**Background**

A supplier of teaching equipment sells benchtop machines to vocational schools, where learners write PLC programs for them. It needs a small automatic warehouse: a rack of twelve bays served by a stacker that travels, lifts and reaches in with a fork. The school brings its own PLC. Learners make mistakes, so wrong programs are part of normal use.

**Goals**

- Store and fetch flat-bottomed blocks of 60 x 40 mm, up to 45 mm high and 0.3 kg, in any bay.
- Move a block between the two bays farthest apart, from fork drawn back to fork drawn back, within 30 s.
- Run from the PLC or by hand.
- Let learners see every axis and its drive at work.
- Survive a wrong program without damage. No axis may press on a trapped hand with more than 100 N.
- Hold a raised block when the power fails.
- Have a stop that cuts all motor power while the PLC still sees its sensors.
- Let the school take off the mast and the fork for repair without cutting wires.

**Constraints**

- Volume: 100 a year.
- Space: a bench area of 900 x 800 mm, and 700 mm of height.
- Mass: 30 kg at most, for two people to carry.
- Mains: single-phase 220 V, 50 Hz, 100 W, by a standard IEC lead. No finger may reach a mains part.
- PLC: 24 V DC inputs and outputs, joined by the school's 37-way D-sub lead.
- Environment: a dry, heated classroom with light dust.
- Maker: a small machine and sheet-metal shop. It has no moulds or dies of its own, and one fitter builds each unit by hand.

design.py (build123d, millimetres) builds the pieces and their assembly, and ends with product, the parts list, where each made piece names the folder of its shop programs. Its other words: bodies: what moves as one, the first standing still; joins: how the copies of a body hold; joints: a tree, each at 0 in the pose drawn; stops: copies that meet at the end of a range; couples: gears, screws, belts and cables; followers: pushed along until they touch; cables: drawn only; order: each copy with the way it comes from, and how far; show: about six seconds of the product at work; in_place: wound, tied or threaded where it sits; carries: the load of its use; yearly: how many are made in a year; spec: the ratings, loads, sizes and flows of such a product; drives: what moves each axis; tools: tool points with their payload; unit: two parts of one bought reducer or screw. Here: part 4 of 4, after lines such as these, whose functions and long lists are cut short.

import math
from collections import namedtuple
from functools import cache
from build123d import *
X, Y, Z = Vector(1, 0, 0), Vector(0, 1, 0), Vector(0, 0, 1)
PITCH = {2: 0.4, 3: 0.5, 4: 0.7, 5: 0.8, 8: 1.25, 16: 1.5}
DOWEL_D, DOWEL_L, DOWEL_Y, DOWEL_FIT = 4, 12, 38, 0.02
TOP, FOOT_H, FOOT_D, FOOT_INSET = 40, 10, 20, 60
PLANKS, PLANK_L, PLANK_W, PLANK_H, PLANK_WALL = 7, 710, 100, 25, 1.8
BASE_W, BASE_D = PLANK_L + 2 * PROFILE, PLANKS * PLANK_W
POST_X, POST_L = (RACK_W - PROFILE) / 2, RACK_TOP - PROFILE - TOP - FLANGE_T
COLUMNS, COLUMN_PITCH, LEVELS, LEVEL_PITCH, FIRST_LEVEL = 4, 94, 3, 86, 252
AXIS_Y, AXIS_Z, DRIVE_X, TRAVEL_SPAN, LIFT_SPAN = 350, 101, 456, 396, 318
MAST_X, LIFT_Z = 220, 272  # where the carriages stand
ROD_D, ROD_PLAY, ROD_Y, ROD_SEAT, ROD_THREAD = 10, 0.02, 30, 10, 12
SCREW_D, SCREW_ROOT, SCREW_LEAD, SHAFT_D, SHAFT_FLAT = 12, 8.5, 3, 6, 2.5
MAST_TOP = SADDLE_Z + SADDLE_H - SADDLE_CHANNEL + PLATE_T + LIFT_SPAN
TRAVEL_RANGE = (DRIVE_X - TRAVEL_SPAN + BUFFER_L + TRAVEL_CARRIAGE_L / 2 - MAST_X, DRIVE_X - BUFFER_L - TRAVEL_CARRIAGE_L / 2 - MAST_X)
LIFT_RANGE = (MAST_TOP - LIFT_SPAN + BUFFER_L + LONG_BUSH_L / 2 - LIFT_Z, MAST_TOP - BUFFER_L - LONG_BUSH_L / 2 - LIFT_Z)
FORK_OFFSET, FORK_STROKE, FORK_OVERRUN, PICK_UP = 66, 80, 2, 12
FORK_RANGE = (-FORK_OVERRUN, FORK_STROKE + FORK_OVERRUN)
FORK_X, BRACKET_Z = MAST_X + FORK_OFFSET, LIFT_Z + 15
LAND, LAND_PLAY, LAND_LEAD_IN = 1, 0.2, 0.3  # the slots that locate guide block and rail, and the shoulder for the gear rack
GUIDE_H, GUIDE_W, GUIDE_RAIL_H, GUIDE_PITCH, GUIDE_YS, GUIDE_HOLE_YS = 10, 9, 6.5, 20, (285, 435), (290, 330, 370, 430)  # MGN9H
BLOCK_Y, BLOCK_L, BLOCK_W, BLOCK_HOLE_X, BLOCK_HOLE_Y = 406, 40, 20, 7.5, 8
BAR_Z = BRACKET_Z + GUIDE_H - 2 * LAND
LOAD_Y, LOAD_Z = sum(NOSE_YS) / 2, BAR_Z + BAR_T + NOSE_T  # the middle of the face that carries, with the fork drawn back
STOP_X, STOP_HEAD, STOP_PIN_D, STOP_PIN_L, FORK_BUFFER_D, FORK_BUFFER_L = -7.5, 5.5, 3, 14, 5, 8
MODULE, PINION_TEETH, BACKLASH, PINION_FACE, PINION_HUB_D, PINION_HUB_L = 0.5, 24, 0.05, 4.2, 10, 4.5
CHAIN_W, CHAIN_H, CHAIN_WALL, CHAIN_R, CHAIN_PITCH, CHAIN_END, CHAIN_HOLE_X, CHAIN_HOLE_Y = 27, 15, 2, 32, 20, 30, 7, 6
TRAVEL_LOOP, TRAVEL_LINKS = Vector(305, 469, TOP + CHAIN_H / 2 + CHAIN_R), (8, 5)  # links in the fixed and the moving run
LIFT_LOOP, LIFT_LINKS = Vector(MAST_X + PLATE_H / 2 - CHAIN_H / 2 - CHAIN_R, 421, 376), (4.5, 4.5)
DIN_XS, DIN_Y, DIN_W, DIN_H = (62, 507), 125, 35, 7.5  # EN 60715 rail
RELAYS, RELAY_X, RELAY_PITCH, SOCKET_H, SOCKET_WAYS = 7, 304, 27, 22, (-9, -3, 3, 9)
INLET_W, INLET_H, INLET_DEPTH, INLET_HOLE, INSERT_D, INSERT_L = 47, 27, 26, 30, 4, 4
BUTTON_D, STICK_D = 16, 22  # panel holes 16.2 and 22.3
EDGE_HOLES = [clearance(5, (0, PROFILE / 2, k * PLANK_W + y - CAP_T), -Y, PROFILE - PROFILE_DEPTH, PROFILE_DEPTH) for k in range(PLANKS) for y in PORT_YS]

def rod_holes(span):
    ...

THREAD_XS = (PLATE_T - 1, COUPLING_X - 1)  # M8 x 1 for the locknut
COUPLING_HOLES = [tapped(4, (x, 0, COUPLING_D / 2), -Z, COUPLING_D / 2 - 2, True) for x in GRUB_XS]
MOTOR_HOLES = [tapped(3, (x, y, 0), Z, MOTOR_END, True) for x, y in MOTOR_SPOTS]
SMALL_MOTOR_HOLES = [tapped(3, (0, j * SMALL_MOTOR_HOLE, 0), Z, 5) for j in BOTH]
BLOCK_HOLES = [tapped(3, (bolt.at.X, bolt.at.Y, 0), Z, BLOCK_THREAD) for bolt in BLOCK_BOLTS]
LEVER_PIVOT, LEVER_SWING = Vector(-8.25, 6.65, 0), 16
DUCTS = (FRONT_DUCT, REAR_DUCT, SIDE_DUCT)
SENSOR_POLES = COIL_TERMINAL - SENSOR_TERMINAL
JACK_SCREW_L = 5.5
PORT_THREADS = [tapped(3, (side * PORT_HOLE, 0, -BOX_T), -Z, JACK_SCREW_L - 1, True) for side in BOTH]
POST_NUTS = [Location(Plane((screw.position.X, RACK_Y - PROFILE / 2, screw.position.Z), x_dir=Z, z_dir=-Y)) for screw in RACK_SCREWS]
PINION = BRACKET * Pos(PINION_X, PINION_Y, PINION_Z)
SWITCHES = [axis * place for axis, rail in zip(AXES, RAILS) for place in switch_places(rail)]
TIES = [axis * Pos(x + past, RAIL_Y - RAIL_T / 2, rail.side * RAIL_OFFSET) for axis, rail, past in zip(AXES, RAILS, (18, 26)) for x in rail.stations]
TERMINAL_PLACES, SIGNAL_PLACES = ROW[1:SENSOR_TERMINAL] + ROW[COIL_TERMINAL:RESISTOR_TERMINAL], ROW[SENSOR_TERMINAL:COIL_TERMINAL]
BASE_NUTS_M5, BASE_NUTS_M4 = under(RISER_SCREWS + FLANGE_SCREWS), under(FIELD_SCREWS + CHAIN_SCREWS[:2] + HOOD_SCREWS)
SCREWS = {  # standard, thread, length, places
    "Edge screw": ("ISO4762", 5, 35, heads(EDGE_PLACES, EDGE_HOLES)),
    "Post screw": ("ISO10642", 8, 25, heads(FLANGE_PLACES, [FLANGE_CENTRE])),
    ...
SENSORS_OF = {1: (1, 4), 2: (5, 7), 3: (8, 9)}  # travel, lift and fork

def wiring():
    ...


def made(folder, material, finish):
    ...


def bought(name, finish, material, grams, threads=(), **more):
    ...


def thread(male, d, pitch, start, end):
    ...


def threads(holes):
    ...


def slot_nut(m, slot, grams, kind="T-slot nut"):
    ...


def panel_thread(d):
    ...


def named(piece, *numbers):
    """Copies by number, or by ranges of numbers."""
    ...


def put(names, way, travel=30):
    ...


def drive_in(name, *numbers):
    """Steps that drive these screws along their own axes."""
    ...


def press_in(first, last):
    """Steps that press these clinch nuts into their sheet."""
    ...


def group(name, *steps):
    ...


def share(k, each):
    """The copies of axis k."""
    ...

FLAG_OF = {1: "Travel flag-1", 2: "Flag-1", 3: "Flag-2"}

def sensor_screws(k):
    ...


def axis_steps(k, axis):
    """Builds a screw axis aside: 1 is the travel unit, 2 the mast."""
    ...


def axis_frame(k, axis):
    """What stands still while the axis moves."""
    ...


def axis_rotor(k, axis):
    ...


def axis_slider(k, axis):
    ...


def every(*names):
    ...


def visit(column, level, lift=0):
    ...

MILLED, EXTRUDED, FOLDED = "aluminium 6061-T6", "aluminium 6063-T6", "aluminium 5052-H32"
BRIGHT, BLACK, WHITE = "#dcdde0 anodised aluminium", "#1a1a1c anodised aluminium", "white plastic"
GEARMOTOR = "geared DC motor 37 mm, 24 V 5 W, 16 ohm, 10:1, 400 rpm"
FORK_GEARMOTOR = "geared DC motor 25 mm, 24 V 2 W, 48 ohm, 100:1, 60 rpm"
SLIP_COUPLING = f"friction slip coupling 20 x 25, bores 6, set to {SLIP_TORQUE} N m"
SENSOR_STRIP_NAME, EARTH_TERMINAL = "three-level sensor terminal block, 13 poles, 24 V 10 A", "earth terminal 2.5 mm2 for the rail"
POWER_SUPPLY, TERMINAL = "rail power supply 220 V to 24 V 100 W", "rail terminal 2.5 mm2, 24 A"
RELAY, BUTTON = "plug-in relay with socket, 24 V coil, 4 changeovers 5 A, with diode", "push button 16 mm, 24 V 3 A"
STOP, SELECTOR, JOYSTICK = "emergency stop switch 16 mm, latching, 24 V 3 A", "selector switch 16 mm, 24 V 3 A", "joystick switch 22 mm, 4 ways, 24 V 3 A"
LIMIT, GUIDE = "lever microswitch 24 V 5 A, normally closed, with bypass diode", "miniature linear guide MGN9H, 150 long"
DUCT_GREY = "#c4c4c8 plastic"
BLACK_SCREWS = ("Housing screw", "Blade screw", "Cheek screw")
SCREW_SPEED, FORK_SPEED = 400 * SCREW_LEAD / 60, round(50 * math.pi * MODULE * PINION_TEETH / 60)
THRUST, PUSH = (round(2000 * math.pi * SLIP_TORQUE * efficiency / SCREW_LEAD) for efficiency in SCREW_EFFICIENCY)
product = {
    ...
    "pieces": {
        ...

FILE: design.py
        "Lift rail": made("lift_rail", EXTRUDED, BLACK),
        "Flag": made("flag", "steel DC01", "zinc steel"),
        "Travel flag": made("travel_flag", "steel DC01", "zinc steel"),
        "Saddle": made("saddle", MILLED, BRIGHT),
        "Chain arm": made("chain_arm", FOLDED, BRIGHT),
        "Fork bracket": made("fork_bracket", MILLED, BLACK),
        "Fork bar": made("fork_bar", MILLED, BLACK),
        "Fork blade": made("fork_blade", FOLDED, "#7fa6e0 anodised aluminium"),
        "Fork nose": made("fork_nose", FOLDED, BRIGHT),
        "Blade wall": made("blade_wall", MILLED, BLACK),
        "Pinion": made("pinion", "brass C360", "brass"),
        "Gear rack": made("gear_rack", "steel C45", "blackened steel"),
        "Box tray": made("box_tray", "steel DC01", "zinc steel"),
        "Box cover": made("box_cover", "steel DC01", "#e2e2e4 paint"),
        "Left cheek": made("left_cheek", FOLDED, BLACK),
        "Right cheek": made("right_cheek", FOLDED, BLACK),
        "Mains hood": made("mains_hood", "PA12", "#dcdcde plastic"),
        "Mains lid": made("mains_lid", "PA12", "#dcdcde plastic"),
        "Cap": bought("end cap for profile 30 x 30", "black plastic", "PA6", 3),
        "Foot": bought("rubber foot 20 x 10 with stud M6", "black rubber", "rubber", 8, [thread(True, 6, 1, (0, 0, FOOT_H), (0, 0, FOOT_H + 7))]),
        "Foot nut": slot_nut(6, 8, 4),
        "Post nut": slot_nut(4, 8, 4, "spring-ball T-slot nut"),
        "Slot nut M5": slot_nut(5, 6, 1.2, "hammer nut"),
        "Slot nut M4": slot_nut(4, 6, 3),
        "Earth nut": slot_nut(4, 6, 3, "serrated earthing T-slot nut"),
        **{
            f"{axis} rod": bought(f"hardened and ground shaft 10 x {span + 2 * ROD_SEAT}, chromed, ends tapped M5", "chrome", "steel", round(0.61 * (span + 2 * ROD_SEAT)) - 3, threads(rod_holes(span)))
            for axis, span in (("Travel", TRAVEL_SPAN), ("Lift", LIFT_SPAN))
        },
        "Dowel": {"bought": f"ISO2338 {DOWEL_D}x{DOWEL_L}"},
        "Stop pin": {"bought": f"ISO2338 {STOP_PIN_D}x{STOP_PIN_L}"},
        "Fork buffer": bought("rubber sleeve 5 x 8 for a pin of 3", "black rubber", "rubber NBR", 0.1),
        "Blade pillar": bought("spacer 7 x 17 for M3", BLACK, "aluminium", 1.4),
        "Buffer": bought("rubber stop ring 18 x 10 for a rod of 10", "black rubber", "rubber NBR", 2),
        **{f"{axis} lead screw": bought(f"lead screw Tr12x3 with flanged nut, for a span of {span}", "steel", "steel", round(0.66 * (span + 40)), [thread(True, 8, 1, X * THREAD_XS[0], X * THREAD_XS[1])]) for axis, span in (("Travel", TRAVEL_SPAN), ("Lift", LIFT_SPAN))},
        **{f"{axis} lead nut": bought(f"lead screw Tr12x3 with flanged nut, for a span of {span}", "bronze", "phosphor bronze", 60) for axis, span in (("Travel", TRAVEL_SPAN), ("Lift", LIFT_SPAN))},
        "Bearing inner ring": {"bought": "BEARING 608"},
        "Bearing outer ring": {"bought": "BEARING 608"},
        "Bearing clip": {"bought": "DIN6799 7"},
        "Locknut": {"bought": "ISO4035 M8x1"},
        "Coupling": bought(SLIP_COUPLING, "aluminium", "aluminium", 9, threads(COUPLING_HOLES[:1])),
        "Slip hub": bought(SLIP_COUPLING, "steel", "steel", 20, threads(COUPLING_HOLES[1:])),
        "Gearhead face": bought(GEARMOTOR, "zinc steel", "steel", 30, threads(MOTOR_HOLES)),
        "Gearmotor": bought(GEARMOTOR, "#36363b paint", "steel", 210),
        "Motor end": bought(GEARMOTOR, "zinc steel", "steel", 15),
        "Motor shaft": bought(GEARMOTOR, "steel", "steel", 8),
        "Bushing": bought("linear ball bushing LM10UU", "steel", "steel", 30),
        "Long bushing": bought("linear ball bushing LM10LUU", "steel", "steel", 60),
        "Circlip": bought("circlip DIN 471 19 x 1.2", "blackened steel", "spring steel", 1),
        "Sensor": bought("slotted photoelectric sensor 24 V 15 mA, dark-on and light-on NPN outputs 100 mA, with lead", "black plastic", "PC", 3),
        "Limit switch": bought(LIMIT, "black plastic", "PBT-GF30", 2),
        "Limit lever": bought(LIMIT, "stainless steel", "stainless steel 304", 0.2),
        "Cable tie": bought("cable tie 3.6 x 100", WHITE, "PA6", 0.3, flexible=True),
        "Motor tie": bought("cable tie 2.5 x 160", WHITE, "PA6", 0.3, flexible=True),
        # Each chain is bought whole. Its two end links are the pieces, and share its mass of 3.6 g a link.
        **{
            f"{axis} chain end": bought(f"drag chain 11 x 23, R32, {links} links, with two end links and strain relief", "black plastic", "PA6", round(4 + 3.6 * links / 2))
            for axis, runs in (("Travel", TRAVEL_LINKS), ("Lift", LIFT_LINKS)) for links in [round(sum(runs) + math.pi * CHAIN_R / CHAIN_PITCH)]
        },
        "Receptacle": bought("keyed connector socket, 12 ways, 24 V 3 A", "black plastic", "PA6", 3),
        "Plug": bought("keyed connector plug with latch, 12 ways, 24 V 3 A", "black plastic", "PA6", 2),
        "Guide block": bought(GUIDE, "steel", "steel", 26, threads(BLOCK_HOLES)),
        "Guide rail": bought(GUIDE, "steel", "steel", 57),
        "Fork motor": bought(FORK_GEARMOTOR, "#26262a paint", "steel", 62, threads(SMALL_MOTOR_HOLES)),
        "Fork motor end": bought(FORK_GEARMOTOR, "zinc steel", "steel", 13),
        "Fork motor shaft": bought(FORK_GEARMOTOR, "steel", "steel", 2),
        **{f"{name} duct": bought(f"slotted wiring duct 30 x 30, {duct.length:g} long", DUCT_GREY, "PVC", round(0.17 * duct.length)) for name, duct in zip(("Front", "Rear", "Side"), DUCTS)},
        **{f"{name} duct lid": bought(f"duct lid 30, {duct.length:g} long", DUCT_GREY, "PVC", round(0.08 * duct.length)) for name, duct in zip(("Front", "Rear", "Side"), DUCTS)},
        "Mounting rail": bought(f"DIN rail 35 x 7.5, {DIN_XS[1] - DIN_XS[0]} long", "#c9c48a zinc steel", "steel", 153),
        "Power supply": bought(POWER_SUPPLY, "#d6d6d8 paint", "aluminium", 170),
        "Supply works": bought(POWER_SUPPLY, "#25251f plastic", "FR4", 360),
        "Supply terminals": bought(POWER_SUPPLY, "#5f9a6a plastic", "PA6", 10),
        "Fuse terminal": bought("rail fuse terminal 6.3 A, with fuse 5 x 20, T 1.6 A", "#eeeef2 plastic", "PA6", 14),
        "Terminal": bought(TERMINAL, "#eeeef2 plastic", "PA6", 4),
        "Terminal bar": bought(TERMINAL, "nickel", "brass", 4),
        "Sensor terminals": bought(SENSOR_STRIP_NAME, "#eeeef2 plastic", "PA6", 70),
        "Signal bar": bought(SENSOR_STRIP_NAME, "nickel", "brass", 4),
        "Sensor bus": bought(SENSOR_STRIP_NAME, "nickel", "brass", 12),
        "Fork resistor": bought("rail terminal with resistor 150 ohm 5 W", "#eeeef2 plastic", "PA6", 16),
        "Earth terminal": bought(EARTH_TERMINAL, "#7fb832 plastic", "PA6", 4),
        "Earth terminal bar": bought(EARTH_TERMINAL, "nickel", "brass", 6),
        "Relay socket": bought(RELAY, "black plastic", "PA6", 45),
        "Relay": bought(RELAY, "#b9d0e6 plastic", "PC", 35),
        "End clamp": bought("end clamp for DIN rail 35", "#d4d4dc plastic", "PA6", 10),
        "Stop switch": bought(STOP, "black plastic", "PA6", 12, panel_thread(BUTTON_D)),
        "Stop mushroom": bought(STOP, "#e5483e plastic", "PC", 4),
        "Button switch": bought(BUTTON, "chrome", "PA6", 9, panel_thread(BUTTON_D)),
        "Amber lens": bought(BUTTON, "#eba528 plastic", "PC", 1),
        "Red lens": bought(BUTTON, "#b3121c plastic", "PC", 1),
        "Green lens": bought(BUTTON, "#3aa574 plastic", "PC", 1),
        "Selector switch": bought(SELECTOR, "black plastic", "PA6", 9, panel_thread(BUTTON_D)),
        "Selector knob": bought(SELECTOR, "black plastic", "PA6", 2),
        "Joystick switch": bought(JOYSTICK, "chrome", "PA6", 60, panel_thread(STICK_D)),
        "Joystick lever": bought(JOYSTICK, "black plastic", "PA6", 15),
        "Button nut": bought("panel nut M16 x 1", "black plastic", "PA6", 1, [thread(False, BUTTON_D, 1, (0, 0, 0), (0, 0, 4))]),
        "Joystick nut": bought("panel nut M22 x 1", "black plastic", "PA6", 2, [thread(False, STICK_D, 1, (0, 0, 0), (0, 0, 4))]),
        "Control gland": {"bought": "GLAND M16", "finish": "black plastic"},
        "Insert": {"bought": f"INSERT M3x{INSERT_L}"},
        "Mains inlet": bought("IEC C14 inlet 250 V with fuse 2 A and two-pole switch", "black plastic", "PA6-GF30 V0", 30),
        "PLC socket": bought("D-sub socket, 37 ways, 24 V 3 A", "zinc steel", "steel", 15, threads(PORT_THREADS)),
        "Jack screw": bought("jack screw M3 for D-sub", "nickel", "brass", 0.9, [thread(True, 3, PITCH[3], (0, 0, 0), (0, 0, -JACK_SCREW_L))]),
        "Clinch nut": {"bought": "CLINCH M3"},
        "Earth lug": bought("ring terminal M4", "brass", "brass", 0.8),
        **{name: bought("toothed lock washer DIN 6798 A 4.3", "zinc steel", "spring steel", 0.15) for name in ("Earth washer", "Shelf lock washer", "Field lock washer")},
        **{name: {"bought": f"{standard} M{m}x{length}", "finish": "blackened steel" if name in BLACK_SCREWS else "zinc steel"} for name, (standard, m, length, _) in SCREWS.items()},
    },
    "bodies": {
        "frame": ["Plank-1", *axis_frame(1, "Travel")],
        "travel screw": axis_rotor(1, "Travel"),
        "mast": [
            *axis_slider(1, "Travel"), *axis_frame(2, "Lift"), *named("Bushing", (1, 4)), "Saddle-1", "Chain arm-1", "Travel chain end-2", "Lift chain end-1",
            "Receptacle-1", "Plug-1", *named("Receptacle screw", 1, 2), *every("Saddle screw", "Arm screw", "Short chain screw"),
        ],
        "lift screw": axis_rotor(2, "Lift"),
        "lift carriage": [
            *axis_slider(2, "Lift"), *named("Long bushing", 1, 2), *named("Circlip", (1, 4)), "Fork bracket-1", "Guide block-1", "Fork motor-1", "Fork motor end-1", "Lift chain end-2",
            "Fork blade-1", "Blade wall-1", *named("Blade pillar", 1, 2), *named("Stop pin", 1, 2), *named("Fork buffer", 1, 2), "Receptacle-2", "Plug-2", *named("Receptacle screw", 3, 4),
            *named("Sensor", SENSORS_OF[3]), *named("Sensor screw", sensor_screws(3)), *named("Chain screw", 3, 4), *every("Bracket screw", "Block screw", "Fork motor screw", "Blade screw"),
        ],
        "pinion": ["Pinion-1", "Fork motor shaft-1", "Pinion screw-1"],
        "fork": ["Fork bar-1", "Fork nose-1", "Guide rail-1", "Gear rack-1", FLAG_OF[3], *named("Flag screw", 5, 6), *every("Guide screw", "Stop screw", "Gear rack screw", "Nose screw")],
        **{f"limit lever {n}": [f"Limit lever-{n}"] for n in range(1, 5)},
    },
    "joins": [
        *([f"Cap-{n}", profile_copy, "press"] for n, profile_copy in enumerate(["Edge profile-1"] * 2 + ["Edge profile-2"] * 2 + ["Beam-1"] * 2, 1)),
        # The short bushings are set with retaining compound
        *([f"Bushing-{n}", "Travel carriage-1", "glue"] for n in range(1, 5)),
        *([f"Circlip-{n}", f"Long bushing-{2 - n % 2}", "snap"] for n in range(1, 5)),
        *([f"Buffer-{n}", f"{'Travel' if n < 3 else 'Lift'} rod-2", "press"] for n in range(1, 5)),
        *([f"Cable tie-{n}", f"{'Travel' if n < 5 else 'Lift'} rail-1", "tie"] for n in range(1, 8)),
        *([f"Motor tie-{n}", f"Motor end-{n}", "tie"] for n in (1, 2)),
        *([f"{name} duct lid-1", f"{name} duct-1", "snap"] for name in ("Front", "Rear", "Side")),
        *([f"Dowel-{n}", f"{'Travel' if n < 3 else 'Lift'} carriage-1", "press"] for n in range(1, 5)),
        *(join for n in (1, 2) for join in ([f"Stop pin-{n}", "Fork bracket-1", "press"], [f"Fork buffer-{n}", f"Stop pin-{n}", "press"])),
        *([f"Plug-{n}", f"Receptacle-{n}", "snap"] for n in (1, 2)),
        *([f"Insert-{n}", "Mains hood-1", "press"] for n in range(1, 5)),
        *([copy, "Mounting rail-1", "snap"] for copy in [
            "Power supply-1", *named("Earth terminal", 1, 2), "Fuse terminal-1", *named("Terminal", (1, len(TERMINAL_PLACES))),
            "Sensor terminals-1", "Fork resistor-1", *named("Relay socket", (1, RELAYS)), "End clamp-1",
        ]),
        *([f"Clinch nut-{n}", "Box tray-1" if n < 5 else "Box cover-1", "press"] for n in range(1, 9)),
    ],
    "joints": [
        {"name": "travel", "type": "slide", "on": "frame", "moves": "mast", "at": [MAST_X, AXIS_Y, AXIS_Z], "axis": [1, 0, 0], "range": TRAVEL_RANGE},
        {"name": "lift", "type": "slide", "on": "mast", "moves": "lift carriage", "at": [MAST_X, AXIS_Y, LIFT_Z], "axis": [0, 0, 1], "range": LIFT_RANGE},
        {"name": "fork", "type": "slide", "on": "lift carriage", "moves": "fork", "at": [FORK_X, BLOCK_Y, BAR_Z + LAND - GUIDE_H / 2], "axis": [0, 1, 0], "range": FORK_RANGE},
        {"name": "travel screw", "type": "hinge", "on": "frame", "moves": "travel screw", "at": [DRIVE_X, AXIS_Y, AXIS_Z], "axis": [1, 0, 0]},
        {"name": "lift screw", "type": "hinge", "on": "mast", "moves": "lift screw", "at": [MAST_X, AXIS_Y, MAST_TOP], "axis": [0, 0, 1]},
        {"name": "pinion", "type": "hinge", "on": "lift carriage", "moves": "pinion", "at": list(PINION.position), "axis": [0, 0, 1]},
        *(
            {"name": f"limit {n}", "type": "hinge", "on": "frame" if n < 3 else "mast", "moves": f"limit lever {n}", "at": list((place * Pos(LEVER_PIVOT)).position), "axis": list(Plane(place).z_dir), "range": [-LEVER_SWING, 0]}
            for n, place in enumerate(SWITCHES, 1)
        ),
    ],
    "stops": [
        {"joint": "travel", "at": TRAVEL_RANGE[0], "between": ["Bushing-2", "Buffer-1"]},
        {"joint": "travel", "at": TRAVEL_RANGE[1], "between": ["Bushing-4", "Buffer-2"]},
        {"joint": "lift", "at": LIFT_RANGE[0], "between": ["Long bushing-2", "Buffer-3"]},
        {"joint": "lift", "at": LIFT_RANGE[1], "between": ["Long bushing-2", "Buffer-4"]},
        {"joint": "fork", "at": FORK_RANGE[1], "between": ["Stop screw-1", "Fork buffer-1"]},
        {"joint": "fork", "at": FORK_RANGE[0], "between": ["Stop screw-2", "Fork buffer-2"]},
    ],
    "couples": [
        {"follows": "travel screw", "drive": "travel", "ratio": -360 / SCREW_LEAD, "between": ["Travel lead screw-1", "Travel lead nut-1"], "unit": True},
        {"follows": "lift screw", "drive": "lift", "ratio": -360 / SCREW_LEAD, "between": ["Lift lead screw-1", "Lift lead nut-1"], "unit": True},
        {"follows": "pinion", "drive": "fork", "ratio": -360 / (math.pi * MODULE * PINION_TEETH), "between": ["Pinion-1", "Gear rack-1"]},
    ],
    # The screw axes push no harder than their couplings let them. Behind its resistor the fork motor gives 0.08 N m (0.2 at most), on a pitch radius of 6 at 90%.
    "drives": [
        {"joint": "travel", "by": ["Gearmotor-1", "Motor shaft-1"], "rated": THRUST, "peak": PUSH, "speed": SCREW_SPEED},
        {"joint": "lift", "by": ["Gearmotor-2", "Motor shaft-2"], "rated": THRUST, "peak": PUSH, "speed": SCREW_SPEED},
        {"joint": "fork", "by": ["Fork motor-1", "Fork motor shaft-1"], "rated": 12, "peak": 30, "speed": FORK_SPEED},
    ],
    "tools": [{"on": "Fork nose-1", "at": [FORK_X, LOAD_Y, LOAD_Z], "payload_kg": 0.3}],
    "followers": [{"joint": f"limit {n}", "between": [f"Limit lever-{n}", FLAG_OF[(n + 1) // 2]], "toward": 1} for n in range(1, 5)],
    # Rails
    #   220 V, 0.6 A: inlet with fuse 2 A and switch, to the rail supply; cores of 0.75 mm2, shut in the mains hood. The bench's outlet has the residual-current breaker.
    #     Earth goes to one earth terminal, and from the other to the supply; their feet earth the mounting rail, and its last screw the base and 0 V.
    #   24 V, 4.2 A: to terminals 1 and 2; from there to the relays, and to the two buses of the sensor terminals, which feed sensors, box and PLC socket.
    #     Terminal 1 holds a slow fuse of 1.6 A. It passes the motors' starts, and guards the thin wires and the 3 A contacts against a short at the bench's sockets.
    #     0.4 A for coils, sensors and PLC inputs; with all three motors starting at once, 3.5 A.
    #   24 V for the motors, 3.1 A at most: through K7. The green button pulls it in, and it holds itself through the stop button.
    # Drivers: each motor lies between two changeover relays of 5 A, which short it at rest; wires of 0.5 mm2.
    #   travel motor, 0.15 A, 1.5 A to start: K1, K2; along the travel rail. Their coils return through sensor 8, so the mast travels only with the fork drawn back.
    #   lift motor, 0.2 A, 1.5 A to start: K3, K4; through the travel chain and plug 1, and up the lift rail
    #     Neither can stall: against a jam its coupling slips, and it turns on at less than 0.3 A, with less than 1.4 W in its winding.
    #     One pole of each runs through both of its limit switches; a diode across each lets the axis back off.
    #   fork motor, 0.03 A, 0.12 A stalled (0.7 W in its winding): through the resistor to K5 (out) and K6 (back); through both chains and plug 2.
    #     K5's coil returns through the light-on output of sensor 9, and K6's through that of sensor 8, so the fork stops itself at each end, by hand too.
    # Inputs: all switch to 0 V, and the PLC's input common takes +24 V. Sensors 1 to 4 (columns), 5 to 7 (levels) and 8, 9 (fork) go with their axis's motor wires
    #   to the sensor terminals, and on to the PLC socket; so does K7's third contact (ready). The amber and the red button go straight to the socket.
    # Coils, 40 mA each: behind the stop button, the selector feeds the joysticks (by hand) or the PLC's outputs (automatic); wires of 0.25 mm2.
    # No clamp takes more than two wires. There are no brakes, encoders or fans.
    "cables": wiring(),
    "order": [
        *(put(f"Plank-{n}", Z) for n in range(1, PLANKS + 1)),
        put(named("Slot nut M5", (1, len(BASE_NUTS_M5))), -X, BASE_W),
        put([*named("Slot nut M4", (1, len(BASE_NUTS_M4))), "Earth nut-1"], X, BASE_W),
        *(step for k, side in ((1, -1), (2, 1)) for step in (
            group(
                f"edge {k}", put(f"Edge profile-{k}", Z), put(f"Foot nut-{2 * k - 1}", -Y, 80), put(f"Foot nut-{2 * k}", Y, 80),
                put(named("Foot", share(k, 2)), -Z), put(f"Cap-{2 * k - 1}", -Y), put(f"Cap-{2 * k}", Y),
            ),
            put(f"@edge {k}", X * side), *drive_in("Edge screw", share(k, len(EDGE_HOLES))),
        )),
        # The left riser finds its place from the travel unit, and is tightened last.
        put(named("Riser", 1, 2), Z), *drive_in("Riser screw", 3, 4),
        *axis_steps(1, "Travel"), put("@Travel unit", Z, 60), *drive_in("Plate screw"), *drive_in("Riser screw", 1, 2),
        *axis_steps(2, "Lift"),
        group(
            "fork drive", put("Fork bracket-1", Z), put(named("Stop pin", 1, 2), Z, 10), put(named("Fork buffer", 1, 2), Z, 10),
            put(["Fork motor-1", "Fork motor end-1", "Fork motor shaft-1"], -Z), *drive_in("Fork motor screw"), put("Pinion-1", Z), *drive_in("Pinion screw"),
            put(named("Sensor", SENSORS_OF[3]), Z), *drive_in("Sensor screw", sensor_screws(3)), put("Receptacle-2", -Z), *drive_in("Receptacle screw", 3, 4),
            put("Lift chain end-2", -X), *drive_in("Chain screw", 3, 4),
        ),
        group(
            "fork", put("Fork bar-1", Z), put("Fork nose-1", Z), *drive_in("Nose screw"), put(FLAG_OF[3], -X), *drive_in("Flag screw", 5, 6),
            put(["Guide rail-1", "Guide block-1"], -Z), *drive_in("Guide screw"), *drive_in("Stop screw"), put("Gear rack-1", -Z), *drive_in("Gear rack screw"),
        ),
        group(
            "mast", put("@Lift unit", Z), put("@fork drive", X, 60), *drive_in("Bracket screw"), put("@fork", Z, 25), *drive_in("Block screw"),
            put(["Blade wall-1", *named("Blade pillar", 1, 2)], Z), put("Fork blade-1", Z), *drive_in("Blade screw"),
            put("Saddle-1", -Z), *drive_in("Saddle screw", (1, 4)), put("Receptacle-1", -X), *drive_in("Receptacle screw", 1, 2),
        ),
        put("@mast", Z, 60), put(named("Saddle screw", (5, 8)), Z, 60),
        group("chain arm", put("Chain arm-1", Z), put("Travel chain end-2", Z), put("Lift chain end-1", X), *drive_in("Short chain screw")),
        put("Travel chain end-1", Z), *drive_in("Chain screw", 1, 2), put("@chain arm", Y, 60), *drive_in("Arm screw"),
        group(
            "rack", put("Beam-1", Z), put(named("Post", 1, 2), -Z), *drive_in("Beam screw"), put("Cap-5", -X), put("Cap-6", X), put(named("Post nut", (1, len(POST_NUTS))), -Z, POST_L),
            put(named("Post flange", 1, 2), -Z), *drive_in("Post screw"),
            put(named("Left shelf bracket", (1, LEVELS)) + named("Right shelf bracket", (1, LEVELS)), -Y),
            put(named("Shelf lock washer", (1, 2 * LEVELS)), -Y, 5), *drive_in("Shelf screw", (1, 2 * LEVELS)),
            put(named("Shelf", (1, LEVELS)), -Y, 70), put(named("Shelf lock washer", (2 * LEVELS + 1, 4 * LEVELS)), -Y, 5), *drive_in("Shelf screw", (2 * LEVELS + 1, 4 * LEVELS)),
        ),
        put("@rack", Z), *drive_in("Flange screw"),
        group("tray", put("Box tray-1", Z), *press_in(1, 4)),
        put("@tray", Z), put(named("Field lock washer", (1, 4)), Z), *drive_in("Field screw", (1, 4)),
        group(
            "panel", put("Box cover-1", Z), *press_in(5, 8), put("PLC socket-1", -Y), put(named("Jack screw", 1, 2), Y, 10),
            put(["Stop switch-1", "Stop mushroom-1"], Z, 40),
            *(put([f"Button switch-{n}", f"{colour} lens-1"], Z, 40) for n, colour in enumerate(("Amber", "Red", "Green"), 1)),
            put(["Selector switch-1", "Selector knob-1"], Z, 40), *(put([f"Joystick switch-{n}", f"Joystick lever-{n}"], Z, 50) for n in (1, 2)),
            put(named("Button nut", (1, 5)) + named("Joystick nut", 1, 2), -Z, 70),
        ),
        put("@panel", Z, 80), put("Left cheek-1", -X), put("Right cheek-1", X), *drive_in("Cheek screw"), put("Control gland-1", -X),
        put("Mounting rail-1", Z), put(named("Field lock washer", 5, 6), Z), *drive_in("Field screw", 5, 6), put("Earth lug-1", Z), put("Earth washer-1", Z), *drive_in("Earth screw"),
        put(["Power supply-1", "Supply works-1", *named("Supply terminals", 1, 2)], Z),
        *(put([f"Earth terminal-{n}", f"Earth terminal bar-{n}"], Z, 50) for n in (1, 2)), put("Fuse terminal-1", Z, 50),
        *(put([f"Terminal-{n}", f"Terminal bar-{n}"], Z, 50) for n in range(1, len(TERMINAL_PLACES) + 1)),
        put(["Sensor terminals-1", *named("Signal bar", (1, SENSOR_POLES)), *named("Sensor bus", 1, 2)], Z, 50), put("Fork resistor-1", Z, 50),
        # The mains cores are drawn through the hood before the inlet goes in.
        group("mains", put("Mains hood-1", Z), put(named("Insert", 1, 2), -X, 10), put(named("Insert", 3, 4), Z, 10), put("Mains inlet-1", -X), *drive_in("Inlet screw")),
        put("@mains", Y, 40), *drive_in("Hood screw"),
        *(put([f"Relay socket-{n}", f"Relay-{n}"], Z, 70) for n in range(1, RELAYS + 1)), put("End clamp-1", Z, 70),
        *(put(f"{name} duct-1", Z, 40) for name in ("Front", "Rear", "Side")), *drive_in("Field screw", (7, 12)),
        # Here the chains are clipped to their end links and all wires are laid, those in the box with its cheeks off; they have no steps
        {"put": ["Plug-1"], "path": [[0, 12, 0], [-30, 0, 0], [0, 0, 500]]}, {"put": ["Plug-2"], "path": [[0, 12, 0], [540, 0, 0]]},
        {"put": named("Cable tie", (1, len(TIES))) + named("Motor tie", 1, 2), "in_place": "tied"},
        *(put(f"{name} duct lid-1", Z) for name in ("Front", "Rear", "Side")),
        put("Mains lid-1", Z), *drive_in("Lid screw"),
    ],
    "show": [
        {"move": visit(0, 0), "seconds": 1},
        {"move": {"fork": FORK_STROKE}, "seconds": 0.6},
        {"move": visit(0, 0, PICK_UP), "seconds": 0.3},
        {"move": {"fork": 0}, "seconds": 0.6},
        {"move": visit(3, 2, PICK_UP), "seconds": 1.8},
        {"move": {"fork": FORK_STROKE}, "seconds": 0.6},
        {"move": visit(3, 2), "seconds": 0.3},
        {"move": {"fork": 0}, "seconds": 0.6},
        {"move": {"travel": 0, "lift": 0}, "seconds": 1.2},
    ],
    "carries": [{"on": ["Fork nose-1"], "newtons": 3}, *({"on": [f"Shelf-{n}"], "newtons": 12} for n in range(1, LEVELS + 1))],
    "spec": {"grams": 22000, "volts": 220, "watts": 100, "size": [BASE_W, BASE_D, None]},
}
